We need a remote-controlled cleaning robot for solar panels. Our service crews wash ground arrays and flat-roof arrays with poles, and it's slow and hard on their backs. I want a machine that drives over the modules, brushes a strip 1,100 mm wide with water and wipes that strip behind it. Plan on 300 a year, at about €4,500 each for parts and assembly.

It has to work on wet glass tilted up to 15 degrees, cross 40 mm gaps between modules and get over 25 mm height differences at the frames. I'd like at least 30 m/min and three hours on a charge, with a battery the crew can swap on the array without tools. It must stop by itself before it drives over an edge. Brushes wear, so the crew needs a way to take that up. It lives outdoors in spray, so IP65.

Water comes from our standard hose with a G1/4 fitting at up to 10 bar. The hose can pull with about 3 kg from any direction and must not wind itself up. Keep the machine under 45 kg, because two people lift it on to the rack. Any handle has to take 400 N. It rides across our vans, so no more than 1,350 mm wide and 1,100 mm long, ready to work.

## Design

## What the glass and the slope ask for

I size everything at the 45 kg limit, a weight of 441 N. On a 15 degree slope 114 N pulls the robot downhill. The hose adds 29 N, the brush up to 40 N, and I allow 44 N for the running gear and the wiper. That makes 227 N of drive.

Grip is tighter. If wet rubber on glass gives a friction of 0.4, the ground holds 0.4 × 441 × cos 15° = 170 N. Slope and hose take 143 N of that.

## One brush, two tracks, bent sheet

| Choice | Taken | Alternative | Why it loses |
|---|---|---|---|
| Running gear | two toothed belts on road wheels | four 100 mm wheels | a 25 mm edge meets the wheel 60° round from its lowest point, the belt at the pulley only 27° |
| Brush | one, in front | one at each end | 2 × 594 = 1,188 mm, over 1,100 |
| Brush motor | behind the roller, with a chain | in line outside the arm | 135 mm of motor beyond the arm, against 40 for the chain case, takes nearly all of the 1,350 mm; a 57 mm motor won't go in the 50 mm core either |
| Brush depth | pivot set by hand and clamped with a hex key | powered lift | one more sealed drive to pay for |
| Body | bent sheet on tube beams | moulded tub | 300 a year must pay for a large tool |

Two 80 × 30 × 2 mm cross beams tie the track units together. Each track runs between a 4 mm inner plate and a 3 mm outer skirt. The space between the inner plates is the electrics bay, closed by a tray, a hinged lid and sealant.

## Tracks that reach the step first

Each belt is 60 mm wide and runs on a 32-tooth, 10 mm pitch pulley, or 320 mm a turn. A 3,000 rpm motor with a 25:1 gearbox gives 120 rpm and 38 m/min. Its rated 7.6 N m at a 50.9 mm pitch radius pulls 149 N, so the pair gives 298 N against the 227 N needed. The jaw coupling is rated at 12.5 N m. The drive shaft has its own bearing on each side of the pulley, so belt load stays off the gearbox.

Five 50 mm wheels a side stand at least 54 mm apart, so a 40 mm gap unloads only one pair. I estimate the centre of mass at x = 110 mm. The second wheel, at 144, still stands ahead of it when the first, at 198, hangs free on the level; nose down at 15 degrees with the hose pulling, the first sinks up to 7 mm into the gap. That first wheel overlaps the pulley in side view, so the pulley is waisted and the wheel runs between its rims.

The lower edges of skirts and plates rise towards their ends. At 25 mm height the belt is more than 40 mm ahead of them, wherever the idler is set.

## A brush that can be set and reset

The head hangs on two lugs. A shoulder screw is the pivot, and an M8 screw 32 mm below it clamps an arc slot of 22 degrees. Raised, the bristles clear the glass by 39 mm. At 19.3 degrees they are pressed in 15 mm, and at the stop 22 mm, which leaves 7 mm for wear.

The worst steady load is both tracks pushing at their 12 N m peak with the head against a frame: 236 N a lug, 91 mm below the pivot, or 21.5 N m. Half of an estimated 10 kg head, taken at the brush 166 mm out, adds 8.1 N m. The clamp must hold 29.6 / 0.032 = 925 N. An M8 screw at 15 N m clamps with about 9 kN and holds about 1.4 kN by friction.

The roller turns at 500 rpm with 2.6 N m, or 40 N at the bristle tips. The chain pulls 2.6 / 0.0199 = 131 N. Slots under the motor set its tension by 2.5 mm each way.

## Water over a battery

The hose joins a swivel on the lid, so it can follow from any side. Its spindle has seals of equal diameter above and below the outlet, so pressure doesn't push it out. A leak room under the lower seal drains on top of the lid, and a third seal guards the bay.

Six fan nozzles stand 202 mm apart. At working depth the spray travels about 79 mm to the glass. A 110 degree fan is then 226 mm wide, so neighbouring fans overlap. At the 22 degree stop it shrinks to 170 mm and they don't, so the bar needs seven nozzles, at most 170 mm apart.

## Pieces and processes

At this volume I spend on cutting programs and drill jigs, not on moulds.

| Pieces | Material | Process and what it asks |
|---|---|---|
| Plates, skirts, decks, tray, lid, hood, arms, chain case | 5052 | laser, brake or rolls; one thickness a piece |
| Cross beams, head beam, spray bar | 6063 tube | sawn, drilled; constant section |
| End blocks | 6061 | sawn, milled, tapped |
| Pulleys, housings, motor flanges, wheel axles | 6061 | turned; pulleys also hobbed |
| Drive shafts, idler axles, brush stubs, swivel spindle | 303 | turned |
| Tension sliders, latch keeper | 304 | laser, one bend |
| Handles | 304 | bent rod |
| Road wheels; skids | acetal | turned; laser |
| Squeegee backing; blade | 301; silicone | laser, flat |

I buy motors, belts, roller, bearings, chain, hinges, latch, battery, drivers, sensors and fittings.

## Leads, edges and the stop button

The 592 Wh pack feeds three motor drivers through a 30 A fuse and a contactor. The stop button drops the contactor and closes both track brakes. The brush lead is clipped under the front beam and then hangs in a slack bow, so the head can pitch. The lid's leads lie in a loop along its hinge.

Four downward sensors stand at the beam ends, 35 mm outside the belts; the front two are 174 mm ahead of the second wheel. The controls must ignore 40 mm gaps, which leaves 134 mm for stopping. With friction 0.4 on a wet 15 degree slope, braking reaches 1.25 m/s². From 30 m/min, with 50 ms of delay, the robot needs 0.5² / 2.5 + 0.025 = 0.125 m. But braking moves the load forward by 0.4 of the centre of mass's height: if that's over 85 mm, the first wheel must stay on the glass, which leaves 80 mm. From full speed it needs 0.196 m, so the controls cap the speed at 30 m/min. If the hose pulls downhill with 29 N, braking drops to about half, and then even 30 m/min is too fast. The front sensors must therefore move to the front of the hood, between the outer two nozzles of each side so that no fan of water passes for glass: at 37 kg the hose leaves 0.46 m/s², so they need 0.5² / 0.92 + 0.025 + 0.04 = 0.34 m ahead of the first wheel, and get 0.40 m. At friction 0.38 they would need 0.53 m, so friction on wet glass must be measured before the downhill cap is fixed. Backing down, the rear pair has only 0.29 m to the wheel at x = −30, so the cap there must be 27 m/min. Their brackets, and leads that follow the head past its pivot, have to be worked out, and sensing in the spray there must be tested.

## Building it and getting back in

1. Join tray, inner plates and beams.
2. Fit motors, drive shafts, pulleys and wheels.
3. Lay the belts on slack, then fit the idlers and draw them back.
4. Fit skirts and decks, then seal the bay.
5. Fit electrics and lid.
6. Hang the head's frame, and only then tighten the front end blocks, which float to meet the lugs.
7. Fit roller, arms, brush motor, chain and squeegee.

For a belt change the head is raised and propped, because the skirt's front bolts also hold an end block; then the handle, skirt and idler come off. Taking a deck off means cutting and renewing sealant.

## Check against the brief

The front sensors' move to the hood, the seventh nozzle, a head that is free to rise and the head beam's thicker wall aren't in the model below yet, and they hold up the release.

| Target | Verdict |
|---|---|
| 1,100 mm brushed | met |
| Same strip wiped | width met: blade and roller are both 1,100 mm long, where a blade of 1,040 would make passes overlap by 60 mm; wiping quality to be tested |
| 15° on wet glass | drive met, 298 N against 227; grip missed by the sum: at friction 0.4 only 27 N are left for brush and blade (17 N at 37 kg), and the brush alone can take 40, so with the nose uphill, even when backing down, the controls turn it the other way, by a tilt sensor on their board, and it pulls; grip, and cleaning with the dirt thrown back at belts and blade, then to be tested |
| 40 mm gaps, 25 mm steps | geometry met: with the brush down, ramped skids inside the arms meet the frame; climbing with the brush down missed by the sum: lifting the nose on them takes about 105 N of push and 87 N of grip remain, so the clamped head must be freed to rise; climbing then to be tested |
| 30 m/min | met: 38 possible, capped at 30, and at 27 backing down; downhill perhaps less, by the measured friction |
| Three hours | not shown: 592 / 190 = 3.1 h, but on the level the loads above take 113 N × 0.5 m/s + 136 W = 193 W before losses; the 190 W mean draw is to be tested, and the pack sized to the result |
| Battery without tools | met: lever latch, two knobs, one plug |
| Stops at edges | missed with the hose pulling downhill; otherwise not shown: 0.125 m fits 0.134 but not 0.08, so the height of the centre of mass must be worked out, and stopping tested |
| Brush wear | met, 7 mm |
| IP65 | to be tested |
| G1/4, 10 bar, free hose | fitting and rotation met; seals to be tested |
| Under 45 kg | about 37 kg estimated, to be weighed |
| Two-person lift | met by estimate: the handles stand at x = 110 mm, over the balance point; midway between the beams they would be 110 mm behind it, and a third hand would have to hold the head |
| 400 N a handle | met: 200 N a screw, about 38 MPa in the skirt's ledge against 160 at yield, and 127 in the rod against 205; the battery's own handle is to be confirmed by its maker |
| 1,350 × 1,100 mm | met, 1,221 × 992 at the longest head setting |
| €4,500 | not costed, due before release; served by sheet and tube without moulds, bought drives and hand-set depth |

Three more points remain. Hitting a 30 mm step at full speed is estimated to load the head beam to 64 MPa, against 65 beside its welds, which is no margin: the beam needs a thicker wall, then a test. With head raised, battery out and the lid upright, I estimate that the robot would stand only up to 14 degrees. The lid therefore stops at 60 degrees: its 3 kg stay about 135 mm further back, which moves the centre of the remaining 33 kg back by 12 mm. At a height of about 130 mm that brings the limit to tan 14° + 12 / 130 = 0.34, or 19 degrees. With the head raised, the hose pulling downhill on the open lid could still tip the robot, so the battery is changed with the brush down on the glass. And the motor cover stands in line with the right lug's screws, which therefore need an L-key.

design.py (build123d, millimetres) builds the pieces and their assembly, and ends with product, the parts list, where each made piece names the folder of its shop programs. Its other words: bodies: what moves as one, the first standing still; joins: how the copies of a body hold; joints: a tree, each at 0 in the pose drawn; stops: copies that meet at the end of a range; couples: gears, screws, belts and cables; rolls: how it runs on the floor; cables: drawn only; order: each copy with the way it comes from, and how far; show: about six seconds of the product at work; along: threaded on before the wire is fixed; yearly: how many are made in a year; spec: the ratings, loads, sizes and flows of such a product; drives: what moves each axis; tools: tool points with their payload. Part 1 of 4:

FILE: design.py
"""Tracked solar panel cleaning robot with a 1100 mm roller brush. x forward, y left, z up from the glass."""
from functools import cache
from math import acos, atan2, cos, degrees, dist, pi, radians, sin, tan

from build123d import *


SIDES = (-1, 1)  # right, left
FRONT, BACK, LEFT, RIGHT, UP, DOWN = (1, 0, 0), (-1, 0, 0), (0, 1, 0), (0, -1, 0), (0, 0, 1), (0, 0, -1)
PITCH = {3: 0.5, 4: 0.7, 5: 0.8, 6: 1, 8: 1.25, 10: 1.5}  # ISO 261 coarse
CLEAR = {3: 3.4, 4: 4.5, 5: 5.5, 6: 6.6, 8: 9}  # ISO 273 medium
G14, G14_PITCH, G14_CORE = 13.157, 1.337, 11.8  # ISO 228 G1/4
G18, G18_PITCH, G18_CORE = 9.728, 0.907, 8.8  # ISO 228 G1/8
LEAD_IN, CENTRE_HOLE = 0.5, 4
SLIP = 0.02  # comes off a shaft that slides into an H7 bore
TIGHT, TIGHT_TURNING = 0.01, 0.015  # come off an aluminium seat of a bearing: M7 where the outer ring stands shut in, N7 where it turns
TIGHT_PLASTIC = 0.08  # comes off such a seat in acetal
SEAT = 0.01  # goes on a shaft that turns in a bearing, k5

# Frame
TUBE_W, TUBE_H, TUBE_T = 30, 80, 2  # wall
TUBE_SHORT = 1  # lugs and arms bear on the blocks alone
BEAM_X, BEAM_HALF, FRAME_Z, AXLE_Z = 320, 350, 100, 75
FRAME_IN, FRAME_OUT, FRAME_TOP, FRAME_BOTTOM = BEAM_X - TUBE_W / 2, BEAM_X + TUBE_W / 2, FRAME_Z + TUBE_H / 2, FRAME_Z - TUBE_H / 2
BLOCK_W, BLOCK_H, BLOCK_L, BLOCK_LEAD, BLOCK_TAP = 25.7, 75.4, 25, 1, 16
BLOCK_M8, BLOCK_BOLT, BLOCK_BOLT_IN = 16, FRAME_Z - AXLE_Z, 17  # from the middle of the beam, and from its end
BLOCK_HOLE = 8  # an end block floats 1 mm each way on its M6 bolts to meet the head's lugs, and is tightened after them
DECK_T, DECK_SCREW_Y, DECK_NOTCH = 2, (216, 297), (33, 6)  # its outer corners are cut back from the beams' ends
DECK_Z = FRAME_TOP + DECK_T
SKIRT_T, SKIRT_OUT, SKIRT_LOW, SKIRT_R = 3, 322, 23, 12
SKIRT_KNEE, SKIRT_END_Z = 200, 40  # its lower edge rises inside the track's ramps, so that the track meets a 30 mm step first
SKIRT_FIT, SKIRT_FLANGE, UNIT_HOLE = 0.2, 348.5, 7  # room between the beams and under the lugs; the flange unit floats on its bolts
SKIRT_IN, LEDGE_X, LEDGE_Y = SKIRT_OUT - SKIRT_T, 285, 344
HATCH_X, HATCH_Y, HATCH_Z = 301, 172, 162  # upstands under the lid
BEAD = 4  # of sealant in the seams of the electrics bay
PLATE_T, PLATE_IN, PLATE_FLANGE = 4, 210, 239  # inner plates
PLATE_OUT, PLATE_BOLT_Y, PLATE_BOLT_Z = PLATE_IN + PLATE_T, 230, 22
RIVET_HOLE, HINGE_RIVET_HOLE, RIVET_L, PROUD = 7, 6, 11, 0.3  # M5 and M4 rivet nuts in the beams; a sleeve stands proud of its beam
SLEEVE, SLEEVE_HOLE = (10, 1.5, TUBE_W - TUBE_T + PROUD), 10.1  # diameter, wall, length; keeps a bolt from crushing its beam
TRAY_T, TRAY_Z, TRAY_SIDE_X, TRAY_SIDE_Z, TRAY_END_Y = 2, SKIRT_END_Z, 205, 64, 170
TRAY_HALF, TRAY_WALL_Z = PLATE_IN - 0.5, TRAY_SIDE_Z  # floor and end walls reach the inner plates and lap the beams
FLOOR = TRAY_Z + TRAY_T
TRAY_SCREW_X, TRAY_SCREW_Z = (-130, 0, 130), 55
WALL_SCREW_Y, WALL_SCREW_Z = (-120, 120, -20, 20), 127  # the inner two also hold the keeper of the latch
BUSH_D, BUSH_Y, BUSH_Z, DRAIN_D, DRAIN_X, DRAIN_Y = 12, 183, 53, 8, 281, 186  # sealed cable ways and drains of the tray
LEAD_D, LEAD_X, LEAD_CLIP_Y, CLIP_HOLE = 7, 330, (-80, -160, -240), 5  # the brush's lead under the front beam
SENSOR_X, SENSOR_Y, SENSOR_SCREW_Y = 318, 335, (296, 316)  # under the beams' ends, 35 outside the tracks
SENSOR_W, SENSOR_L, SENSOR_H, SENSOR_NOSE, SENSOR_PLUG = 16, 58, 2 * (FRAME_BOTTOM - BUSH_Z), 11, 26
HANDLE_X, HANDLE_Y, HANDLE_SPAN, HANDLE_H, HANDLE_D, HANDLE_R, HANDLE_TAP = 110, 332, 125, 36, 10, 15, 12  # over the balance point
FOOT_D, FOOT_H, FOOT_FLOOR = 15, 12, 3

DRIVE_X, IDLER_X, TENSION, TRACK_Y = 240, -238, 7, 270
TIE_X, TIE_Z = 0, 95
PULLEY_TEETH, PULLEY_D, PULLEY_W = 32, 100, 62  # ISO 17396 T10
HOB_MODULE, HOB_ANGLE = 3, 20  # this hob cuts the T10 gap, 6.6 wide with flanks 50 degrees apart, but 3 mm deeper, which lets grit out
PULLEY_RIM, HUB_W, WINDOWS, WINDOW_D, WINDOW_R = 80, 30, 6, 20, 28
WAIST_D, WEB_T = 44, 4  # the drive pulley is two toothed rims on one hub; the front road wheel runs between them
BELT_TEETH, BELT_W, BELT_TOOTH, BELT_BACK, GUIDE_W, GUIDE_H, TREADS = 128, 60, 2.5, 6, 10, 6, 52
LANE_W = HUB_W + 2  # the belt has no teeth here: the road wheels straddle its guide rib and run on the smooth lane
WHEEL_D, WHEEL_X = 50, (-155, -30, 70, 144, 198)  # two stand ahead of the centre of mass, so that one may hang over a gap
WHEEL_Z = BELT_BACK + WHEEL_D / 2
GROOVE_W, PULLEY_GROOVE_D, WHEEL_GROOVE_D = GUIDE_W + 1, PULLEY_D - 2 * GUIDE_H - 1, WHEEL_D - 2 * GUIDE_H - 1
PULLEY_IN, HUB_INNER, HUB_OUTER = TRACK_Y - PULLEY_W / 2, TRACK_Y - HUB_W / 2, TRACK_Y + HUB_W / 2
DRIVE_HUB_W = LANE_W + 2 * WEB_T
DRIVE_HUB_IN = TRACK_Y - DRIVE_HUB_W / 2
SHIM, END_PLAY, IDLER_SLACK = (12, 18, 1), 0.2, 15  # DIN 988; the idler goes into the track so far ahead of its place
CARRIER_T, CARRIER_EDGE, CARRIER_NOSE, CARRIER_IN = 4, 12, 9, HUB_OUTER + SHIM[2] + END_PLAY  # its nose clears the drive pulley
JOURNAL, SHOULDER, AXLE_TAP = 12, 16, 15
FLANGE_BOLTS, FLANGE_T, FLANGE_BOSS, FLANGE_UNIT_H = 48, 5.5, 35, 16.5  # KFL001 flange unit
BOLT_PLATE_T, BOLT_PLATE_EAR, BOLT_PLATE_RING = 2, 9, 6
B6004, B6001, B6803 = (20, 27, 42, 12), (12, 17.1, 28, 8), (17, 19.9, 26, 5)  # ISO 15: bore, inner ring, outside, width
HOUSING_D, HOUSING_LIP, HOUSING_LIP_T = 64, 36, 3
GEAR_PILOT, GEAR_CIRCLE, GEAR_SHAFT, GEAR_FACE = 40, 52, 20, 182  # 60 mm planetary gearbox face
COUPLING_D, COUPLING_HUB, COUPLING_GAP, JAW_L, JAW_ROOT, STUB_D = 30, 13.5, 13, 11.5, 16, 14  # jaw coupling 30 x 40
SPIDER_Y = GEAR_FACE + GEAR_SHAFT
STUB_Y = SPIDER_Y + COUPLING_GAP
BEARING_Y = STUB_Y + COUPLING_HUB + 0.5
BIG_KEY, STUB_KEY, SMALL_KEY = (6, 28, 3.5, 2.8), (5, 12, 3, 2.3), (4, 16, 2.5, 1.8)  # DIN 6885 A: width, length, depth in shaft and in hub
SLIDER_T, SLIDER_W, SLIDER_L, SLIDER_TAB, SLIDER_JACK = 3, 28, 32, 19, BEAM_HALF - BLOCK_BOLT_IN - SKIRT_OUT
SLIDER_NOSE = 4  # it covers the axle's slot over the whole travel
JACK_Y = (PLATE_IN - SLIDER_JACK, SKIRT_OUT + SLIDER_JACK)

# Turned pieces: (diameter, length) of each step along z
DRIVE_SHAFT = [(STUB_D - SLIP, BEARING_Y - STUB_Y), (20 + SEAT, B6004[3]), (25, DRIVE_HUB_IN - BEARING_Y - B6004[3]),
               (20 - SLIP, SKIRT_IN - FLANGE_UNIT_H - 1 - DRIVE_HUB_IN), (JOURNAL - SLIP, FLANGE_UNIT_H + 2)]  # the last shoulder stays 1 off the flange unit
WHEEL_AXLE = [(SHOULDER, HUB_INNER - PLATE_OUT), (JOURNAL - SLIP / 2, CARRIER_IN - HUB_INNER)]
IDLER_AXLE = [(SHOULDER, HUB_INNER - PLATE_OUT), (JOURNAL - SLIP / 2, SKIRT_IN - HUB_INNER)]
TIE_BAR = [(SHOULDER, SKIRT_IN - PLATE_OUT)]
RECESS, DRIVE_RECESS, BETWEEN_BEARINGS = (PULLEY_RIM, HUB_INNER - PULLEY_IN), (PULLEY_RIM, DRIVE_HUB_IN - PULLEY_IN), (24, HUB_W - 2 * B6001[3])
IDLER_SEAT, WHEEL_SEAT = (B6001[2] - TIGHT_TURNING, B6001[3]), (B6001[2] - TIGHT_PLASTIC, B6001[3])
DRIVE_BORE = [DRIVE_RECESS, (20, DRIVE_HUB_W), DRIVE_RECESS]
IDLER_BORE, WHEEL_BORE = [RECESS, IDLER_SEAT, BETWEEN_BEARINGS, IDLER_SEAT, RECESS], [WHEEL_SEAT, BETWEEN_BEARINGS, WHEEL_SEAT]
HOUSING_BORE = [(B6004[2] - TIGHT, BEARING_Y + B6004[3] - PLATE_OUT), (HOUSING_LIP, HOUSING_LIP_T)]
HOUSING_H = HOUSING_BORE[0][1] + HOUSING_LIP_T
MOTOR_FLANGE = [(HOUSING_D, PLATE_IN - GEAR_FACE), (B6004[2] - 2 * SLIP, BEARING_Y - END_PLAY - PLATE_IN)]
MOTOR_FLANGE_BORE = [(GEAR_PILOT, 4), (HOUSING_LIP, BEARING_Y - END_PLAY - GEAR_FACE - 4)]
IDLER_SPACER = (12.2, SKIRT_IN - HUB_OUTER - END_PLAY)  # bore, length
BEARING_SPACER = (IDLER_SPACER[0], BETWEEN_BEARINGS[1])

# Lid
LID_T, LID_BACK, LID_Y, LID_R, LID_LOW, LID_Z = 2, -322, 190, 45, 144, 168
LID_UNDER, RIM_Z, LID_OPEN = LID_Z - LID_T, (LID_LOW + LID_Z - LID_T) / 2, 60  # short of upright, to keep its weight back
HINGE_Y, HINGE_W, HINGE_SCREWS, HINGE_T, HINGE_R, HINGE_Z, HINGE_LOW = 100, 80, 56, 2.5, 6, 142, 129
HINGE_X = FRAME_OUT + HINGE_R + 0.5
HINGE_BAR_T, HINGE_BAR_H, HINGE_BAR_HALF = 6, 20, 143
LATCH_X, CAM_T, CAM_L, CAM_W, CAM_Z, CAM_SQUARE, CAM_EDGE = -268, 3, 30, 16, 145, 7, 0.5
KEEPER_T, KEEPER_W, KEEPER_LIP, KEEPER_EDGE, KEEPER_SCREW_Y = 2, 60, 12, 9, WALL_SCREW_Y[2:]  # inside the gasket line
ANTENNA, BUTTON, LAMP = (280, -135, 12), (280, -80, 22), (280, 138, 12)  # x, y, thread
CLAMP_W, CLAMP_T, CLAMP_L, LID_LEAD_D = 20, 2, 10, 4  # clamps for the three leads to the lid
LOOP_X, LOOP_Y, LOOP_Z, LOOP_LEG = 276, -18, 128, 90  # the leads' loop at the hinge, from a clamp on the lid to one on the front wall
LAMP_LEAD_X, LAMP_CLAMP_Y = 244, (-10, 85)

# Water swivel, from the foot of the spigot that passes through the lid: inside
SWIVEL_X, SWIVEL_CIRCLE, SWIVEL_FLAT, SWIVEL_OUTLET, OUTLET_DEPTH, SPOT_FACE = 167, 80, 22, 34, 9, 20
SWIVEL_BODY = [(34, 10), (100, 10), (48, 26), (34, 7)]
SWIVEL_BORE = [(B6803[2] - TIGHT, B6803[3]), (22, 1), (17.1, 41), (22, 1), (B6803[2] - TIGHT, B6803[3])]
GALLERY = [(8.55, 26), (10.05, 29), (10.05, 39), (8.55, 42)]  # (r, z): its ramps let an O-ring pass the outlet
LEAK_ROOM = [(8.55, 10.5), (10.05, 13), (10.05, 17), (8.55, 19.5)]  # between the lower seal and the back-up seal
WEEP_D, WEEP_Z, WEEP_ANGLE = 5, 15, 135
SPINDLE, SPINDLE_RELIEF = [(17 - SLIP / 2, 53.1), (20, 20), (16, 14)], (13.6, 3)  # the top is M16 x 1.5; diameter and width of its relief
SPINDLE_BORE, SPINDLE_PORT, SPINDLE_TAP, SPINDLE_DROP, SPINDLE_WASHER = 8.5, 6, 12, 0.1, 1.5
SPINDLE_DEPTH = 53  # of its blind bore, down to the port
SEAL_Z, SEAL_W, GROOVE_D = (8.5, 22, 44.5), 2, 14.6
INLET_D, INLET_H, INLET_Z, INLET_THREAD, INLET_CORE, INLET_BORE, INLET_PORT, INLET_TURN = 39, 58, 73, 16, 20, 47, 44, 110
INLET_FLAT, INLET_TAP, INLET_DRILL = 16.5, 13, 17  # ISO 1179-1 G1/4 port: its spot face from the axis, thread and core hole from there

# Brush head, in the level position; it stands pitched up about its pivot
PIVOT_Z, PITCH_UP, PITCH_RANGE = FRAME_Z + BLOCK_M8, 8, (0, 22)
BRUSH_SET = 19.3  # a new brush at work, its bristles bent by 15 mm; the rest of the slot follows 7 mm of wear
HEAD_X, HEAD_Z, HEAD_HALF = 372, 94, 570
HEAD_BACK, HEAD_TOP, HEAD_BOTTOM = HEAD_X - TUBE_W / 2, HEAD_Z + TUBE_H / 2, HEAD_Z - TUBE_H / 2
VENT_D, VENT_Y, VENT_Z = 4, (454, 534), 10  # in the rear face of the welded beam
LUG_T, LUG_BACK, LUG_LOW, PIVOT_D, PIVOT_L, WASHER_T = 6, 300, 70, 10, 8, 1.6
LUG_HEEL = 12  # the lug's root runs down to the beam's bottom wall; the brush's lead passes behind this heel
ARM_T, NOSE_R, SHAFT_HOLE = 6, 36, 20
SKID_T, SKID_R, SKID_BACK, SKID_TOP, SKID_RAMP, SKID_RAMP_L, SKID_TIP = 6, NOSE_R + 2, 403, 66, 36, 54, 4
SKID_SCREWS = [(415, 58), (496, 55)]
BRUSH_X, BRUSH_Z, BRUSH_D, BRUSH_L, CORE_D, CORE_BORE, BRUSH_ROWS, CROSS_Y = 482, 81, 130, 1100, 60, 50, 12, 532
HUB, STUB_SLOT = [(CORE_BORE - 0.2, 35), (72, 2.5)], (6, 14)
HUB_IN = BRUSH_L / 2 - HUB[0][1]
DRIVE_STUB = [(SHOULDER - SLIP, HEAD_HALF - FLANGE_UNIT_H - HUB_IN), (JOURNAL - SLIP, 51)]
IDLE_STUB = [(SHOULDER - SLIP, HEAD_HALF + ARM_T + 1.5 - HUB_IN), (JOURNAL - SLIP, 27)]
MOTOR_X, MOTOR_Z, MOTOR_PILOT, MOTOR_CIRCLE, MOTOR_L, CHAIN_SET = 325, 89, 26, 46, 135, 2.5
SPROCKET_TEETH, SPROCKET_D, SPROCKET_HUB, SPROCKET_Y, SPROCKET_L = 13, 39.8, 28, 582, 20  # ISO 606 06B
CHAIN_LINKS, TOOTH_W, ROLLER_D = 46, 5.3, 6.35
COVER_T, COVER_BACK, COVER_LOW, COVER_END = 1.5, 292, 45, 412
CASE_OUT, CASE_TOP, CASE_KINK, CASE_CORNER = 612, 133, 398, 14
CASE_SCREWS = [(328, 126), (478, 112), (330, 52), (476, 50.5)]
CASE_SPACER = (6, 0.8, CASE_OUT - COVER_T - HEAD_HALF - ARM_T)  # diameter, wall, length
PLUG_X, PLUG_Z, PLUG_D, PLUG_SEAT, PLUG_L, SOCKET_BACK = 344, 59, 16, 8, 34, 12
TAB_T, TAB_EDGE, TAB_TOP, TAB_GAP = 3, 13, 78, 1  # the socket's tab on the head beam, and the cover's notch round it
MOTOR_OUTLET = (-6, -33.5, 55)  # where the motor's lead leaves it: 6 behind its axis, 33.5 below it, and 55 behind its face
HOOD_T, HOOD_HALF, HOOD_X, HOOD_Z, HOOD_R, HOOD_FROM, HOOD_TO = 2, 558, 487, 61, 123, 139, 42
HOOD_BEND, HOOD_RUN, LIP_ANGLE, LIP_L, RIB_R, RIB_FROM, RIB_TO = 2, 4, 45, 9, 95, 132, 29
RIB_FOOT, HOOD_SLOT = [(593, 118), (578, 108)], 16
HOOD_SCREW_Y, HOOD_WASHER_Y, COVER_SCREW_Y = (-204, 204), (478, 540), (-503, -423)
BAR_D, BAR_WALL, BAR_HALF, BAR_PLUG, BAR_TAP = 20, 5, 535, 12, 10
BOSS_D, BOSS_H, BOSS_ANGLE, BOSS_Y, CLIP_REACH, CLIP_DROP = 14, 12, 50, (-410, -150, 150, 410), 20, 8.5
NOZZLES, NOZZLE_PITCH, NOZZLE_ANGLE, ELBOW_HOLE, ELBOW_H, ELBOW_L, ELBOW_TURN = 6, 202, -35, 24, 74, 32, 122

# Squeegee
KNOB_Y, KNOB_Z, KNOB_HUB, POST_D, POST_L, POST_WASHER, SQUEEGEE_LIFT = 265, 116, 14, 16, 29.5, 1.5, 20
STRIP_T, STRIP_HALF, STRIP_LOW, STRIP_TOP, BACKING_T, BACKING_TOP, EAR_W, EAR_TOP = 1.5, 532, 55, 79, 2, 105, 36, 130
BLADE_T, BLADE_HALF, BLADE_R, BLADE_CURL, BLADE_SCREW_Z, BLADE_SCREWS, BLADE_PITCH = 4, 550, 55, 65, 66, 6, 190  # as long as the roller
BACKING_X = -FRAME_OUT - POST_WASHER - POST_L

# Electrics
BATTERY_X, BATTERY, BUFFER, BUFFER_Y = -190, (190, 280, 68), 15, 105
STRAP_X, STRAP_T, STRAP_W, STRAP_H, STRAP_POST_Y, STRAP_END, STRAP_SLIDE = BATTERY_X - 45, 2, 44, 12, 152, 10, 20
STRAP_KNOB_D, STRAP_KNOB_FLUTES = 20, 12  # the battery lifts out between the two knobs
PAD, PAD_Y, PAD_SQUEEZE = (36, 60, 6), 95, 2
BOX_X, BOX_Y, BOX, BOX_WALL, BOX_EAR, BOX_LID, BOX_POST = 15, 60, (100, 160, 48), 3, 88, 6, 7
ENTRIES, ENTRY_PITCH, ENTRY_Z, ENTRY = 7, 17, 35, (120, 12)
BOARD, BOARD_HOLES, BOARD_Z, SOCKET_ROW = (72, 130, 1.6), (40, 121), 9, 29
DRIVER_X, DRIVER_Y, DRIVER_EAR, DRIVER_H = 168, (-110, 0, 110), 46, 28
CONTACTOR, FUSE, TERMINALS, RECEIVER = (15, -85), (-45, -95), (85, -110), (-74, 60)
EAR = 34  # from the middle of contactor, fuse holder and terminal block to their screws

BASE = (Align.CENTER, Align.CENTER, Align.MIN)


# ---------------------------------------------------------------- features
def polar(centre, r, angle):
    return centre[0] + r * cos(radians(angle)), centre[1] + r * sin(radians(angle))


def row(count, pitch):
    return [(k - (count - 1) / 2) * pitch for k in range(count)]


def square(centre, circle):
    """Four places on a bolt circle."""
    return [polar(centre, circle / 2, 45 + 90 * k) for k in range(4)]


def length(steps):
    return sum(step[1] for step in steps)


def section(y=0):
    """A side view at y: sketch in x and z; it extrudes to the right."""
    return Plane.XZ.offset(-y)


def hole(start, along, d, depth):
    with Locations(Plane(start, z_dir=along)):
        Cylinder(d / 2, depth, align=BASE, mode=Mode.SUBTRACT)


def blind(start, along, d, depth):
    """A drilled hole that ends in the drill's point."""
    hole(start, along, d, depth)
    with Locations(Plane(start, z_dir=along).offset(depth)):
        Cone(d / 2, 0, d / 2 / tan(radians(59)), align=BASE, mode=Mode.SUBTRACT)


def core_depth(d, depth):
    return depth + 3 * PITCH[d]


def tapped(start, along, d, depth):
    blind(start, along, round(d - PITCH[d] + 0.01, 1), core_depth(d, depth))
    hole(start, along, d, depth)


def rod(d, z0, z1, mode=Mode.ADD):
    with Locations((0, 0, z0)):
        Cylinder(d / 2, z1 - z0, align=BASE, mode=mode)


def block(x0, x1, y0, y1, z0, z1, mode=Mode.ADD):
    with Locations((x0, y0, z0)):
        Box(x1 - x0, y1 - y0, z1 - z0, align=Align.MIN, mode=mode)


def hexagon(flats, z0, z1, mode=Mode.ADD):
    with BuildSketch(Plane.XY.offset(z0)) as face:
        RegularPolygon(flats / 2, 6, major_radius=False)
    extrude(face.sketch, z1 - z0, mode=mode)


def stepped(steps, inside=False):
    """(r, z) along a turned outside or bore, with a lead-in on both ends and on each step of 1 mm or more."""
    points, z, way = [], 0, -1 if inside else 1
    for k, (d, run) in enumerate(steps):
        r = d / 2
        proud = [not 0 <= n < len(steps) or way * (d - steps[n][0]) >= 2 for n in (k - 1, k + 1)]
        points += [(r - way * LEAD_IN, z), (r, z + LEAD_IN)] if proud[0] else [(r, z)]
        z += run
        points += [(r, z - LEAD_IN), (r - way * LEAD_IN, z)] if proud[1] else [(r, z)]
    return points


def turned(points, mode=Mode.ADD):
    """Revolves (r, z) about z."""
    with BuildSketch(Plane.XZ) as half:
        Polygon((0, points[0][1]), *points, (0, points[-1][1]), align=None)
    revolve(half.sketch, Axis.Z, mode=mode)


def centre_hole(z):
    with Locations((0, 0, z - CENTRE_HOLE / 2)):
        Cone(0, CENTRE_HOLE / 2, CENTRE_HOLE / 2, align=BASE, mode=Mode.SUBTRACT)


def groove(d, z, width):
    with BuildSketch(Plane.XZ) as half:
        with Locations((d / 2, z)):
            Rectangle(PULLEY_D / 2, width, align=(Align.MIN, Align.CENTER))
    revolve(half.sketch, Axis.Z, mode=Mode.SUBTRACT)


def key_seat(key, d, z):
    """A closed keyway on the +x side of a shaft."""
    with BuildSketch(Plane((d / 2 - key[2], 0, z), x_dir=UP, z_dir=FRONT)) as seat:
        SlotOverall(key[1], key[0])
    extrude(seat.sketch, key[0], mode=Mode.SUBTRACT)


def keyway(key, d, z0, z1):
    block(0, d / 2 + key[3], -key[0] / 2, key[0] / 2, z0, z1, Mode.SUBTRACT)


def strip(t, *moves, start=(0, 0), heading=0):
    """The section of bent sheet, lying left of a path of straights (a length) and bends (angle, inner radius)."""
    with BuildSketch() as sheet:
        with BuildLine():
            here = start
            Line(here, polar(here, t, heading + 90))
            for move in moves:
                if isinstance(move, tuple):
                    angle, r = move
                    side = 90 if angle > 0 else -90
                    radii = (r + t, r) if angle > 0 else (r, r + t)
                    centre = polar(here, radii[0], heading + side)
                    for radius in radii:
                        ThreePointArc(*[polar(centre, radius, heading - side + angle * k / 2) for k in range(3)])
                    here, heading = polar(centre, radii[0], heading - side + angle), heading + angle
                else:
                    for off in (0, t):
                        first = polar(here, off, heading + 90)
                        Line(first, polar(first, move, heading))
                    here = polar(here, move, heading)
            Line(here, polar(here, t, heading + 90))
        make_face()
    return sheet.sketch


def flange(start, out, up, t, height, width):
    """A right-angled flange of inner radius t, from a point on the outer face where the bend begins."""
    extrude(Plane(start, x_dir=out, z_dir=Vector(out).cross(Vector(up))) * strip(t, (90, t), height - 2 * t), width / 2, both=True)


def normals(wheels):
    """For (x, y, r) in anticlockwise order: the direction in which each straight run faces out."""
    return [degrees(atan2(b[1] - a[1], b[0] - a[0]) - acos((a[2] - b[2]) / dist(a[:2], b[:2]))) for a, b in zip(wheels, [*wheels[1:], wheels[0]])]


def wrap(wheels, off=0):
    """The area inside a taut band round (x, y, r), moved out by off."""
    turns = normals(wheels)
    with BuildSketch() as area:
        with BuildLine():
            for k, (wheel, after) in enumerate(zip(wheels, [*wheels[1:], wheels[0]])):
                sweep = (turns[k] - turns[k - 1]) % 360
                ThreePointArc(*[polar(wheel, wheel[2] + off, turns[k - 1] + sweep * n / 2) for n in range(3)])
                Line(polar(wheel, wheel[2] + off, turns[k]), polar(after, after[2] + off, turns[k]))
        make_face()
    return area.sketch


def along_band(wheels, count):
    """Evenly spaced places on that band, their y pointing inward."""
    wire = wrap(wheels).face().outer_wire()
    middle, places = wire.bounding_box().center(), []
    for k in range(count):
        point, way = wire @ (k / count), wire % (k / count)
        inward = way.cross(middle - point).Z > 0
        places.append(Location(point, (0, 0, degrees(atan2(way.Y, way.X)) + (0 if inward else 180))))
    return places


# ---------------------------------------------------------------- frame
def beam_tube(half):
    """An 80 x 30 tube along y."""
    with BuildSketch(Plane.XZ) as profile:
        Rectangle(TUBE_W, TUBE_H)
        Rectangle(TUBE_W - 2 * TUBE_T, TUBE_H - 2 * TUBE_T, mode=Mode.SUBTRACT)
    extrude(profile.sketch, half - TUBE_SHORT, both=True)


def sleeved(side, y, z):
    """A bolt hole across a beam; its sleeve goes in through the wall on that side."""
    hole((side * TUBE_W / 2, y, z), (-side, 0, 0), SLEEVE_HOLE, TUBE_T)
    hole((side * TUBE_W / 2, y, z), (-side, 0, 0), CLEAR[6], TUBE_W)


def cross_beam(outward):
    beam_tube(BEAM_HALF)
    for s in SIDES:
        for z in (-BLOCK_BOLT, BLOCK_BOLT):
            hole((TUBE_W / 2, s * (BEAM_HALF - BLOCK_BOLT_IN), z), BACK, CLEAR[6], TUBE_W)
        for y in DECK_SCREW_Y:
            hole((0, s * y, TUBE_H / 2), DOWN, RIVET_HOLE, TUBE_T)
        for z in (-PLATE_BOLT_Z, PLATE_BOLT_Z):
            sleeved(outward, s * PLATE_BOLT_Y, z)
        for y in SENSOR_SCREW_Y:
            hole((outward * (SENSOR_X - BEAM_X), s * y, -TUBE_H / 2), UP, HINGE_RIVET_HOLE, TUBE_T)


def make_front_beam():
    with BuildPart() as beam:
        cross_beam(1)
        for s in SIDES:
            for y in row(2, HINGE_SCREWS):
                hole((TUBE_W / 2, s * HINGE_Y + y, HINGE_LOW - FRAME_Z), BACK, HINGE_RIVET_HOLE, TUBE_T)
        for y in LEAD_CLIP_Y:
            hole((LEAD_X - BEAM_X, y, -TUBE_H / 2), UP, CLIP_HOLE, TUBE_T)
    return beam.part


def make_rear_beam():
    with BuildPart() as beam:
        cross_beam(-1)
        for s in SIDES:
            sleeved(-1, s * JACK_Y[0], AXLE_Z - FRAME_Z)
            sleeved(1, s * KNOB_Y, KNOB_Z - FRAME_Z)
        for y in WALL_SCREW_Y:
            hole((TUBE_W / 2, y, WALL_SCREW_Z - FRAME_Z), BACK, RIVET_HOLE, TUBE_T)
    return beam.part


def tube(d, wall, long):
    with BuildPart() as part:
        with BuildSketch():
            Circle(d / 2)
            Circle(d / 2 - wall, mode=Mode.SUBTRACT)
        extrude(amount=long)
    return part.part


def make_beam_sleeve():
    return tube(*SLEEVE)


def beam_block():
    """Shuts a beam's end and takes two M8 screws; its chamfers lead it into the tube, and the lugs over it."""
    with BuildSketch(Plane.XZ) as profile:
        Rectangle(BLOCK_W, BLOCK_L, align=(Align.CENTER, Align.MAX))
        chamfer(profile.vertices(), BLOCK_LEAD)
    extrude(profile.sketch, BLOCK_H / 2, both=True)
    for s in SIDES:
        tapped((0, s * BLOCK_M8, 0), DOWN, 8, BLOCK_TAP)


def make_end_block():
    """Bolted into a cross beam: the front ones carry the head's lugs, and the holes of the rear ones stay empty."""
    with BuildPart() as part:
        beam_block()
        for s in SIDES:
            hole((BLOCK_W / 2, s * BLOCK_BOLT, -BLOCK_BOLT_IN), BACK, BLOCK_HOLE, BLOCK_W)
    return part.part


def make_head_block():
    """Welded into the head beam for a side arm."""
    with BuildPart() as part:
        beam_block()
    return part.part


def make_side_deck():
    """As it lies on the left; the right one is the same piece turned round, so each has handle holes at both ends and two stay empty."""
    with BuildPart() as deck:
        root = HATCH_Y + 2 * DECK_T
        with BuildSketch(Plane.XY.offset(FRAME_TOP)):
            notch_x, notch_y = FRAME_OUT - DECK_NOTCH[0], BEAM_HALF - DECK_NOTCH[1]
            half = [(HATCH_X, root), (HATCH_X, root + DECK_T), (FRAME_OUT, root + DECK_T), (FRAME_OUT, notch_y), (notch_x, notch_y), (notch_x, BEAM_HALF)]
            Polygon(*half, *[(-x, y) for x, y in half[::-1]], align=None)
            with Locations(*[(x, y) for x in (-BEAM_X, BEAM_X) for y in DECK_SCREW_Y], *[(s * HANDLE_X + x, HANDLE_Y) for s in SIDES for x in row(2, HANDLE_SPAN)]):
                Circle(CLEAR[5] / 2, mode=Mode.SUBTRACT)
        extrude(amount=DECK_T)
        flange((0, root, FRAME_TOP), RIGHT, UP, DECK_T, HATCH_Z - FRAME_TOP, 2 * HATCH_X)
    return deck.part


SKIRT_TOP = FRAME_TOP - 2 * SKIRT_T  # where the bend of its ledge begins
SKIRT_END = FRAME_IN - SKIRT_FIT
SKIRT_BOLTS = [(end, BEAM_HALF - BLOCK_BOLT_IN, FRAME_Z + z) for end in (-1, 1) for z in (-BLOCK_BOLT, BLOCK_BOLT)]


def skirt(side):
    """Outer wall of a track: bolted to both beams, it carries the axles' outer ends and the handle."""
    with BuildPart() as plate:
        root, top = SKIRT_END - 2 * SKIRT_T, SKIRT_TOP - SKIRT_T
        with BuildSketch(section(SKIRT_OUT)) as web:
            half = [(SKIRT_KNEE, SKIRT_LOW), (root, SKIRT_END_Z), (root, top), (LEDGE_X, top), (LEDGE_X, SKIRT_TOP)]
            Polygon(*half, *[(-x, z) for x, z in half[::-1]], align=None)
            fillet(web.vertices().sort_by(Axis.Y)[:4], SKIRT_R)
            with Locations((TIE_X, TIE_Z)):
                Circle(CLEAR[6] / 2, mode=Mode.SUBTRACT)
            with Locations(*[(DRIVE_X + x, AXLE_Z) for x in row(2, FLANGE_BOLTS)]):
                Circle(UNIT_HOLE / 2, mode=Mode.SUBTRACT)
            with Locations((DRIVE_X, AXLE_Z)):
                Circle(SHOULDER / 2, mode=Mode.SUBTRACT)
            with Locations((IDLER_X, AXLE_Z)):
                SlotCenterToCenter(2 * TENSION, CLEAR[6], mode=Mode.SUBTRACT)
        extrude(amount=SKIRT_T)
        flange((0, SKIRT_IN, SKIRT_TOP), UP, LEFT, SKIRT_T, LEDGE_Y - SKIRT_IN, 2 * LEDGE_X)
        for x in row(2, HANDLE_SPAN):
            hole((HANDLE_X + x, HANDLE_Y, FRAME_TOP), DOWN, CLEAR[5], SKIRT_T)
        for end in (-1, 1):
            flange((end * root, SKIRT_IN, (FRAME_BOTTOM + top) / 2), (end, 0, 0), LEFT, SKIRT_T, SKIRT_FLANGE - SKIRT_IN, top - FRAME_BOTTOM)
        for end, y, z in SKIRT_BOLTS:
            hole((end * SKIRT_END, y, z), (-end, 0, 0), CLEAR[6], SKIRT_T)
        if side < 0:
            mirror(about=Plane.XZ, mode=Mode.REPLACE)
    return plate.part


def make_right_skirt():
    return skirt(-1)


def make_left_skirt():
    return skirt(1)


def inner_plate(side):
    """Inner wall of a track."""
    with BuildPart() as plate:
        root, first, last = FRAME_IN - 2 * PLATE_T, WHEEL_X[0], WHEEL_X[-1]
        with BuildSketch(section(PLATE_OUT)):
            Polygon((-root, FRAME_TOP), (-root, TRAY_Z), (first - 32, TRAY_Z), (first - 10, SKIRT_LOW), (last + 10, SKIRT_LOW),
                    (last + 32, TRAY_Z), (root, TRAY_Z), (root, FRAME_TOP), align=None)
            with Locations((TIE_X, TIE_Z), *[(x, WHEEL_Z) for x in WHEEL_X]):
                Circle(CLEAR[6] / 2, mode=Mode.SUBTRACT)
            with Locations((IDLER_X, AXLE_Z)):
                SlotCenterToCenter(2 * TENSION, CLEAR[6], mode=Mode.SUBTRACT)
            with Locations((DRIVE_X, AXLE_Z)):
                Circle(B6004[2] / 2 + 0.15, mode=Mode.SUBTRACT)
            with Locations(*square((DRIVE_X, AXLE_Z), GEAR_CIRCLE)):
                Circle(CLEAR[5] / 2, mode=Mode.SUBTRACT)
            with Locations(*[(x, TRAY_SCREW_Z) for x in TRAY_SCREW_X]):
                Circle(4 / 2, mode=Mode.SUBTRACT)
        extrude(amount=PLATE_T)
        for end in (-1, 1):
            flange((end * root, PLATE_IN, (TRAY_Z + FRAME_TOP) / 2), (end, 0, 0), LEFT, PLATE_T, PLATE_FLANGE - PLATE_IN, FRAME_TOP - TRAY_Z)
            for z in (-PLATE_BOLT_Z, PLATE_BOLT_Z):
                hole((end * FRAME_IN, PLATE_BOLT_Y, FRAME_Z + z), (-end, 0, 0), CLEAR[6], PLATE_T)
        if side < 0:
            mirror(about=Plane.XZ, mode=Mode.REPLACE)
    return plate.part


def make_right_plate():
    return inner_plate(-1)


def make_left_plate():
    return inner_plate(1)


MOUNTS = [*[(DRIVER_X, y + s * DRIVER_EAR) for y in DRIVER_Y for s in SIDES], *[(BOX_X, BOX_Y + s * BOX_EAR) for s in SIDES],
          *[(x, y + s * EAR) for x, y in (CONTACTOR, FUSE, TERMINALS) for s in SIDES]]
STRAP_POSTS = [(STRAP_X, s * STRAP_POST_Y) for s in SIDES]
BUFFER_MOUNTS = [(BATTERY_X + x, s * BUFFER_Y) for s in SIDES for x in row(2, BATTERY[0] + BUFFER + 1)]
DRAINS = [(x, s * DRAIN_Y) for x in (-DRAIN_X, DRAIN_X) for s in SIDES]
CLINCH_HOLE = 5.4
TRAY_FRONT = FRAME_IN - 1
BUSHES = [(TRAY_T - FRAME_IN, s * BUSH_Y) for s in SIDES] + [(TRAY_FRONT - TRAY_T, y) for y in (-BUSH_Y, BUSH_Y, 0)]  # on the inner faces of the end walls


def make_floor_tray():
    """Carries the electrics and shuts their bay below; its end walls rise to the lid's gasket."""
    with BuildPart() as tray:
        back, front, side = 2 * TRAY_T - FRAME_IN, TRAY_FRONT - 2 * TRAY_T, PLATE_IN - 2 * TRAY_T
        with BuildSketch(Plane.XY.offset(TRAY_Z)):
            with Locations(((back + front) / 2, 0)):
                Rectangle(front - back, 2 * TRAY_HALF)
            with Locations(*[(0, s * (side + TRAY_T)) for s in SIDES]):  # relief for the side walls
                Rectangle(2 * (TRAY_SIDE_X + TRAY_T), 2 * TRAY_T, mode=Mode.SUBTRACT)
            for spots, d in (((*MOUNTS, *BUFFER_MOUNTS), CLINCH_HOLE), (STRAP_POSTS, CLEAR[6]), (DRAINS, DRAIN_D)):
                with Locations(*spots):
                    Circle(d / 2, mode=Mode.SUBTRACT)
        extrude(amount=TRAY_T)
        for x, way, wall in ((front, FRONT, TRAY_FRONT - TRAY_T), (back, BACK, -FRAME_IN)):
            flange((x, 0, TRAY_Z), way, UP, TRAY_T, TRAY_WALL_Z - TRAY_Z, 2 * TRAY_HALF)
            block(wall, wall + TRAY_T, -TRAY_END_Y, TRAY_END_Y, TRAY_WALL_Z, HATCH_Z)
        for s in SIDES:
            flange((0, s * side, TRAY_Z), (0, s, 0), UP, TRAY_T, TRAY_SIDE_Z - TRAY_Z, 2 * TRAY_SIDE_X)
            for x in TRAY_SCREW_X:
                hole((x, s * PLATE_IN, TRAY_SCREW_Z), (0, -s, 0), CLEAR[5], TRAY_T)
        for y in WALL_SCREW_Y:
            hole((-FRAME_IN, y, WALL_SCREW_Z), FRONT, CLEAR[6], TRAY_T)
        for x, y in BUSHES:
            hole((x, y, BUSH_Z), (x, 0, 0), BUSH_D, TRAY_T)
    return tray.part


def make_latch_keeper():
    """An angle on the inside of the bay's rear wall: the cam turns in under its lip."""
    with BuildPart() as keeper:
        t, low = KEEPER_T, WALL_SCREW_Z - KEEPER_EDGE
        angle = strip(t, CAM_Z + CAM_T - t - low, (-90, t), KEEPER_LIP - 2 * t, start=(t, low), heading=90)
        extrude(section() * angle, KEEPER_W / 2, both=True)
        for y in KEEPER_SCREW_Y:
            hole((0, y, WALL_SCREW_Z), FRONT, CLEAR[5], t)
    return keeper.part


@cache
def make_left_sealant():
    """One closed bead round that side of the electrics bay, as it lies when cured."""
    with BuildPart() as bead:
        block(-FRAME_IN, FRAME_IN, PLATE_IN - BEAD - 1, PLATE_IN + BEAD / 2, TRAY_Z - BEAD / 2, FLOOR)  # under the tray, along the inner plate
        block(-FRAME_IN, FRAME_IN, PLATE_IN - BEAD, PLATE_IN, FRAME_TOP - BEAD, FRAME_TOP)  # inner plate to deck
        for end, wall in ((-1, FRAME_IN), (1, TRAY_FRONT)):
            x, wall_end = sorted((end * (FRAME_IN - TRAY_T - BEAD), end * FRAME_IN)), TRAY_END_Y - BEAD
            block(*x, PLATE_IN - BEAD / 2, PLATE_OUT, TRAY_Z - BEAD / 2, FRAME_TOP)  # inner plate to end wall and beam
            block(*x, wall_end, PLATE_OUT, TRAY_WALL_Z - BEAD / 2, TRAY_WALL_Z + BEAD / 2)  # shoulder of the end wall to beam
            block(*x, wall_end, TRAY_END_Y + BEAD, TRAY_WALL_Z, FRAME_TOP)  # edge of the end wall to beam
            block(*x, wall_end, PLATE_OUT, FRAME_TOP - BEAD, FRAME_TOP)  # beam to deck
            block(*x, wall_end, HATCH_Y + 2 * DECK_T, FRAME_TOP, FRAME_TOP + DECK_T / 2)  # under the bend of the deck's upstand
            with BuildSketch(Plane.XY.offset(FRAME_TOP)) as corner:  # corner of the hatch, up to the gasket
                spots = ((wall, wall_end), (wall, TRAY_END_Y), (HATCH_X, HATCH_Y + DECK_T), (HATCH_X - BEAD, HATCH_Y + DECK_T), (HATCH_X - BEAD, HATCH_Y), (wall - TRAY_T, wall_end))
                Polygon(*[(end * x, y) for x, y in spots[::end]], align=None)
            extrude(corner.sketch, HATCH_Z - FRAME_TOP, dir=UP)
        add([make_floor_tray(), make_left_plate(), make_side_deck()], mode=Mode.SUBTRACT)
    return bead.part


def make_right_sealant():
    return mirror(make_left_sealant(), Plane.XZ)


def make_handle():
    with BuildPart() as handle:
        half = HANDLE_SPAN / 2
        with BuildLine(Plane.XZ):
            FilletPolyline((-half, 0), (-half, HANDLE_H), (half, HANDLE_H), (half, 0), radius=HANDLE_R)
        with BuildSketch():
            with Locations((-half, 0)):
                Circle(HANDLE_D / 2)
        sweep()
        for x in (-half, half):
            tapped((x, 0, 0), UP, 5, HANDLE_TAP)
    return handle.part


FOOT_BORE = [(CLEAR[5], FOOT_FLOOR), (HANDLE_D + 0.3, FOOT_H - FOOT_FLOOR)]


def make_handle_foot():
    with BuildPart() as foot:
        turned(stepped([(FOOT_D, FOOT_H)]))
        rod(FOOT_BORE[0][0], 0, FOOT_FLOOR, Mode.SUBTRACT)
        rod(FOOT_BORE[1][0], FOOT_FLOOR, FOOT_H, Mode.SUBTRACT)
    return foot.part


# ---------------------------------------------------------------- tracks
def on_flank(r, way):
    """A point of a hobbed tooth gap about the x axis: an involute outside the base circle, radial inside it."""
    flank = radians(HOB_ANGLE)
    slope = acos(min(1, HOB_MODULE * PULLEY_TEETH / 2 * cos(flank) / r))
    return polar((0, 0), r, way * (90 / PULLEY_TEETH + degrees(tan(slope) - slope - tan(flank) + flank)))


def pulley(bore, groove_d, groove_w):
    """Hobbed T10 pulley, recessed from both sides, with a groove round its middle."""
    root, tip = HOB_MODULE * (PULLEY_TEETH / 2 - 1.25), PULLEY_D / 2 + 0.5
    turned(stepped([(PULLEY_D, PULLEY_W)]))
    turned(stepped(bore, inside=True), Mode.SUBTRACT)
    groove(groove_d, PULLEY_W / 2, groove_w)
    with BuildSketch(mode=Mode.PRIVATE) as gap:
        with BuildLine():
            for way in SIDES:
                ThreePointArc(*[on_flank(r, way) for r in (root, (root + tip) / 2, tip)])
            for r in (root, tip):
                Line(on_flank(r, -1), on_flank(r, 1))
        make_face()
    with BuildSketch() as cuts:
        with PolarLocations(0, PULLEY_TEETH, 180 / PULLEY_TEETH):
            add(gap.sketch)
    extrude(cuts.sketch, PULLEY_W, mode=Mode.SUBTRACT)


def make_drive_pulley():
    """Its rims take the belt's two rows of teeth; the front road wheel, which runs in its waist, guides the belt."""
    with BuildPart() as wheel:
        pulley(DRIVE_BORE, WAIST_D, LANE_W)
        keyway(BIG_KEY, 20, 0, PULLEY_W)
        hole((0, 0, PULLEY_W / 2), FRONT, 5, WAIST_D / 2)
    return wheel.part


def make_idler_pulley():
    """The belt's guide rib runs in its groove; it is drilled to save weight."""
    with BuildPart() as wheel:
        pulley(IDLER_BORE, PULLEY_GROOVE_D, GROOVE_W)
        for k in range(WINDOWS):
            hole((*polar((0, 0), WINDOW_R, 360 * k / WINDOWS), 0), UP, WINDOW_D, PULLEY_W)
    return wheel.part


STUB_KEY_Z = DRIVE_SHAFT[0][1] / 2


def make_drive_shaft():
    """It runs in its own two bearings; a jaw coupling takes up its offset from the gearhead."""
    with BuildPart() as shaft:
        turned(stepped(DRIVE_SHAFT))
        centre_hole(length(DRIVE_SHAFT))
        key_seat(STUB_KEY, STUB_D, STUB_KEY_Z)
        key_seat(BIG_KEY, 20, TRACK_Y - STUB_Y)
    return shaft.part


def gearhead_ring(outside, bore):
    with BuildPart() as ring:
        turned(stepped(outside))
        turned(stepped(bore, inside=True), Mode.SUBTRACT)
        for x, y in square((0, 0), GEAR_CIRCLE):
            hole((x, y, 0), UP, CLEAR[5], outside[0][1])
    return ring.part


def make_bearing_housing():
    return gearhead_ring([(HOUSING_D, HOUSING_H)], HOUSING_BORE)


def make_motor_flange():
    """It takes the gearhead's pilot; its spigot passes through the inner plate, centres the bearing housing and shuts the bearing in."""
    return gearhead_ring(MOTOR_FLANGE, MOTOR_FLANGE_BORE)


def axle(steps):
    with BuildPart() as part:
        turned(stepped(steps))
        tapped((0, 0, 0), UP, 6, AXLE_TAP)
        tapped((0, 0, length(steps)), DOWN, 6, AXLE_TAP)
    return part.part


def make_wheel_axle():
    return axle(WHEEL_AXLE)


def make_idler_axle():
    return axle(IDLER_AXLE)


def spacer(bore, long, d=SHOULDER):
    with BuildPart() as part:
        turned(stepped([(d, long)]))
        rod(bore, 0, long, Mode.SUBTRACT)
    return part.part


def make_idler_spacer():
    return spacer(*IDLER_SPACER)


def make_bearing_spacer():
    """Between the inner rings of the two bearings of an idler or a road wheel."""
    return spacer(*BEARING_SPACER)


def make_tie_bar():
    """From the inner plate to the skirt; the wheel carrier hangs on it."""
    return axle(TIE_BAR)


def make_road_wheel():
    """It turns on two sealed bearings; the belt's guide rib runs in its groove."""
    with BuildPart() as wheel:
        turned(stepped([(WHEEL_D, HUB_W)]))
        groove(WHEEL_GROOVE_D, HUB_W / 2, GROOVE_W)
        turned(stepped(WHEEL_BORE, inside=True), Mode.SUBTRACT)
    return wheel.part

def make_wheel_carrier():
    """It lies inside the track's loop, and stays on when the track is changed."""
    with BuildPart() as carrier:
        with BuildSketch(section()):
            add(wrap([(WHEEL_X[0], WHEEL_Z, CARRIER_EDGE), (WHEEL_X[-1], WHEEL_Z, CARRIER_NOSE), (TIE_X, TIE_Z, SHOULDER)]))
            with Locations(*[(x, WHEEL_Z) for x in WHEEL_X]):
                Circle(CLEAR[6] / 2, mode=Mode.SUBTRACT)
            with Locations((TIE_X, TIE_Z)):
                Circle(SHOULDER / 2 + 0.15, mode=Mode.SUBTRACT)
            with Locations((TIE_X, WHEEL_Z + 28)):
                SlotOverall(130, 30, mode=Mode.SUBTRACT)
        extrude(amount=CARRIER_T / 2, both=True)
    return carrier.part


def make_tension_slider():
    """Its jack screw, in a nut welded behind the tab, draws the idler axle back."""
    with BuildPart() as slider:
        root = SLIDER_L - 2 * SLIDER_T
        with BuildSketch():
            with Locations((SLIDER_NOSE, 0)):
                Circle(SLIDER_W / 2)
                Rectangle(root + SLIDER_NOSE, SLIDER_W, align=(Align.MAX, Align.CENTER))
            Circle(CLEAR[6] / 2, mode=Mode.SUBTRACT)
        extrude(amount=SLIDER_T)
        flange((-root, 0, 0), BACK, UP, SLIDER_T, SLIDER_TAB, SLIDER_W)
        hole((-SLIDER_L, 0, SLIDER_JACK), FRONT, CLEAR[6], SLIDER_T)
    return slider.part


def make_bolt_plate():
    """It lies round the boss of a track's flange unit. The heads of both bolts are welded to it, so that their nuts are tightened from outside alone."""
    with BuildPart() as plate:
        half, boss = FLANGE_BOLTS / 2, FLANGE_BOSS / 2 + 0.5
        with BuildSketch():
            add(wrap([(half, 0, BOLT_PLATE_EAR), (0, 0, boss + BOLT_PLATE_RING), (-half, 0, BOLT_PLATE_EAR), (0, 0, boss + BOLT_PLATE_RING)]))
            Circle(boss, mode=Mode.SUBTRACT)
            with GridLocations(FLANGE_BOLTS, 0, 2, 1):
                Circle(CLEAR[6] / 2, mode=Mode.SUBTRACT)
        extrude(amount=BOLT_PLATE_T)
    return plate.part


def make_track():
    """T10 belt with a smooth lane, guide rib and tread; the teeth in mesh with the pulleys are left off."""
    tips, wheel = PULLEY_D / 2 + 0.02, WHEEL_D / 2
    wheels = [(WHEEL_X[0], WHEEL_Z, wheel), (WHEEL_X[-1], WHEEL_Z, wheel), (DRIVE_X, AXLE_Z, tips), (IDLER_X, AXLE_Z, tips)]
    places = along_band(wheels, BELT_TEETH)
    free = [p for p in places if all(dist(tuple(p.position)[:2], w[:2]) > tips + 4 for w in wheels[2:])]
    with BuildPart() as track:
        with BuildSketch(section()):
            add(wrap(wheels, BELT_BACK))
            add(wrap(wheels), mode=Mode.SUBTRACT)
            with Locations(*[p * Pos(0, -BELT_BACK) for p in along_band(wheels, TREADS)]):
                Rectangle(4, 4, mode=Mode.SUBTRACT)
        extrude(amount=BELT_W / 2, both=True)
        with BuildSketch(section(BELT_W / 2), section(-LANE_W / 2)):
            with Locations(*free):
                Polygon((-3, -1), (3, -1), (1.75, BELT_TOOTH), (-1.75, BELT_TOOTH), align=None)
        extrude(amount=(BELT_W - LANE_W) / 2)
        with BuildSketch(section()):
            add(wrap(wheels, 1))
            add(wrap(wheels, -GUIDE_H), mode=Mode.SUBTRACT)
        extrude(amount=GUIDE_W / 2, both=True)
    return track.part


# ---------------------------------------------------------------- lid and swivel
SWIVEL_SCREWS = [polar((0, 0), SWIVEL_CIRCLE / 2, angle) for angle in range(0, 360, 90)]


def make_lid_top():
    with BuildPart() as top:
        with BuildSketch(Plane.XY.offset(LID_UNDER)):
            with Locations(((FRAME_OUT + LID_BACK) / 2, 0)):
                RectangleRounded(FRAME_OUT - LID_BACK, 2 * LID_Y, LID_R)
            for x, y, d in (ANTENNA, BUTTON, LAMP, (LATCH_X, 0, 22), (SWIVEL_X, 0, SWIVEL_BODY[0][0])):
                with Locations((x, y)):
                    Circle(d / 2 + 0.15, mode=Mode.SUBTRACT)
            with Locations(*[(SWIVEL_X + x, y) for x, y in SWIVEL_SCREWS]):
                Circle(CLEAR[5] / 2, mode=Mode.SUBTRACT)
        extrude(amount=LID_T)
    return top.part


def make_lid_rim():
    """One half; the other is the same piece turned over."""
    with BuildPart() as rim:
        end, corner = LID_Y - LID_R, (90, LID_R - LID_T)
        band = strip(LID_T, end, corner, FRAME_OUT - LID_BACK - 2 * LID_R, corner, end, start=(FRAME_OUT, 0), heading=90)
        extrude(band, RIM_Z - LID_LOW, both=True)
        for y in row(2, HINGE_SCREWS):
            hole((FRAME_OUT, HINGE_Y + y, 0), BACK, CLEAR[4], LID_T)
    return rim.part


HINGE_SPOTS = [s * HINGE_Y + y for s in SIDES for y in row(2, HINGE_SCREWS)]


def make_hinge_bar():
    """Welded into the lid's front corner: it takes the hinge screws and spreads the hinges' torque."""
    with BuildPart() as bar:
        with BuildSketch(Plane.YZ):
            with Locations((0, LID_UNDER - RIM_Z)):
                Rectangle(2 * HINGE_BAR_HALF, HINGE_BAR_H, align=(Align.CENTER, Align.MAX))
            with Locations(*[(y, 0) for y in HINGE_SPOTS]):
                Circle(4 / 2, mode=Mode.SUBTRACT)
        extrude(amount=-HINGE_BAR_T)
    return bar.part


def make_lid_gasket():
    """Sponge tape 15 x 6 round the hatch, squeezed to 4."""
    with BuildPart() as gasket:
        with BuildSketch():
            RectangleRounded(2 * FRAME_IN + 14, 2 * HATCH_Y + 18, 22)
            RectangleRounded(2 * FRAME_IN - 16, 2 * HATCH_Y - 12, 7, mode=Mode.SUBTRACT)
        extrude(amount=-6)
    return gasket.part


def make_swivel_body():
    """Its flange is bedded on the lid with sealant. What passes the lower seal runs out on top of the lid by a weep hole."""
    with BuildPart() as body:
        turned(stepped(SWIVEL_BODY))
        turned(stepped(SWIVEL_BORE, inside=True), Mode.SUBTRACT)
        turned(GALLERY, Mode.SUBTRACT)
        turned(LEAK_ROOM, Mode.SUBTRACT)
        hole((0, 0, WEEP_Z), (*polar((0, 0), 1, WEEP_ANGLE), 0), WEEP_D, SWIVEL_BODY[1][0])
        for x, y in SWIVEL_SCREWS:
            hole((x, y, SWIVEL_BODY[0][1]), UP, 5, SWIVEL_BODY[1][1])
        with BuildSketch(Plane((SWIVEL_FLAT, 0, SWIVEL_OUTLET), z_dir=FRONT)):
            Circle(SPOT_FACE / 2)
        extrude(amount=5, mode=Mode.SUBTRACT)
        hole((SWIVEL_FLAT, 0, SWIVEL_OUTLET), BACK, G14, OUTLET_DEPTH)
        hole((SWIVEL_FLAT, 0, SWIVEL_OUTLET), BACK, G14_CORE, SWIVEL_FLAT - 4)
    return body.part


def make_swivel_spindle():
    """Water runs down its blind bore and out into the body's gallery between the upper two O-rings; the third keeps seepage from the lower bearing."""
    with BuildPart() as spindle:
        turned(stepped(SPINDLE))
        for z in SEAL_Z:
            groove(GROOVE_D, z + SPINDLE_DROP, SEAL_W)
        groove(SPINDLE_RELIEF[0], length(SPINDLE[:2]) + SPINDLE_RELIEF[1] / 2, SPINDLE_RELIEF[1])
        blind((0, 0, length(SPINDLE)), DOWN, SPINDLE_BORE, SPINDLE_DEPTH)
        tapped((0, 0, 0), UP, 6, SPINDLE_TAP)
        hole((10, 0, SWIVEL_OUTLET + SPINDLE_DROP), BACK, SPINDLE_PORT, 20)
    return spindle.part


def make_swivel_head():
    """Its side port is the G1/4 inlet, with a spot face for the seal of the supply hose's fitting; anaerobic sealant seals and locks it on the spindle."""
    with BuildPart() as head:
        turned(stepped([(INLET_D, INLET_H)]))
        blind((0, 0, 0), UP, 14.5, INLET_CORE)
        blind((0, 0, 0), UP, SPINDLE_BORE, INLET_BORE)
        rod(16, 0, INLET_THREAD, Mode.SUBTRACT)
        hole((INLET_FLAT, 0, INLET_PORT), FRONT, SPOT_FACE, INLET_D / 2)
        hole((INLET_FLAT, 0, INLET_PORT), BACK, G14, INLET_TAP)
        blind((INLET_FLAT, 0, INLET_PORT), BACK, G14_CORE, INLET_DRILL)
    return head.part


# ---------------------------------------------------------------- brush head
PIVOT, BRUSH, MOTOR, HOOD = (BEAM_X, PIVOT_Z), (BRUSH_X, BRUSH_Z), (MOTOR_X, MOTOR_Z), (HOOD_X, HOOD_Z)
BOSS = polar(HOOD, HOOD_R - BOSS_H - 0.2, BOSS_ANGLE)
BAR = polar(polar(BOSS, -CLIP_DROP, BOSS_ANGLE), CLIP_REACH, BOSS_ANGLE - 90)
CASE = [(COVER_BACK + CASE_CORNER, COVER_LOW + CASE_CORNER, CASE_CORNER), (*BRUSH, NOSE_R), (CASE_KINK, CASE_TOP - 3.5, 3.5), (COVER_BACK + 2, CASE_TOP - 2, 2)]
ARM_SCREWS = [(HEAD_X, HEAD_Z + z) for z in (-BLOCK_M8, BLOCK_M8)]
CLAMP_ANGLE = -90 - PITCH_UP  # where the clamp screw stands in the lug's slot


def make_head_beam():
    with BuildPart() as beam:
        beam_tube(HEAD_HALF)
        for y in (*HOOD_SCREW_Y, *HOOD_WASHER_Y, *COVER_SCREW_Y):
            hole((0, y, TUBE_H / 2), DOWN, RIVET_HOLE, TUBE_T)
        for s, y in zip(SIDES, VENT_Y):
            hole((-TUBE_W / 2, y, VENT_Z), FRONT, VENT_D, TUBE_T)
            hole((0, s * VENT_Y[1], -TUBE_H / 2), UP, VENT_D, TUBE_T)
    return beam.part


def make_head_lug():
    """Welded over the head beam's whole height, so that the beam's top and bottom walls take its moment."""
    with BuildPart() as lug:
        with BuildSketch(section()) as plate:
            lean = (HEAD_TOP - LUG_LOW) * tan(radians(PITCH_UP))  # its rear edge is upright with the head raised
            Polygon((LUG_BACK, LUG_LOW), (HEAD_BACK - LUG_HEEL, LUG_LOW), (HEAD_BACK, HEAD_BOTTOM), (HEAD_BACK, HEAD_TOP), (LUG_BACK + lean, HEAD_TOP), align=None)
            fillet(plate.vertices().sort_by(Axis.X)[:2], 10)
            with Locations(PIVOT):
                Circle(PIVOT_D / 2 + 0.15, mode=Mode.SUBTRACT)
            with BuildLine(mode=Mode.PRIVATE) as arc:
                CenterArc(PIVOT, 2 * BLOCK_M8, CLAMP_ANGLE + PITCH_RANGE[0] + 0.4, PITCH_RANGE[1] - PITCH_RANGE[0] - 0.8)
            SlotArc(arc.edge(), 8.6, mode=Mode.SUBTRACT)
        extrude(amount=LUG_T / 2, both=True)
    return lug.part


def flange_outline(off=0):
    half = FLANGE_BOLTS / 2
    return wrap([(half, 0, 7.5), (0, 0, 19), (-half, 0, 7.5), (0, 0, 19)], off)


def arm_holes():
    with Locations(*ARM_SCREWS):
        Circle(CLEAR[8] / 2, mode=Mode.SUBTRACT)
    with Locations(BRUSH):
        Circle(SHAFT_HOLE / 2, mode=Mode.SUBTRACT)
        with GridLocations(FLANGE_BOLTS, 0, 2, 1):
            Circle(6 / 2, mode=Mode.SUBTRACT)
    with Locations(*SKID_SCREWS):
        Circle(5 / 2, mode=Mode.SUBTRACT)
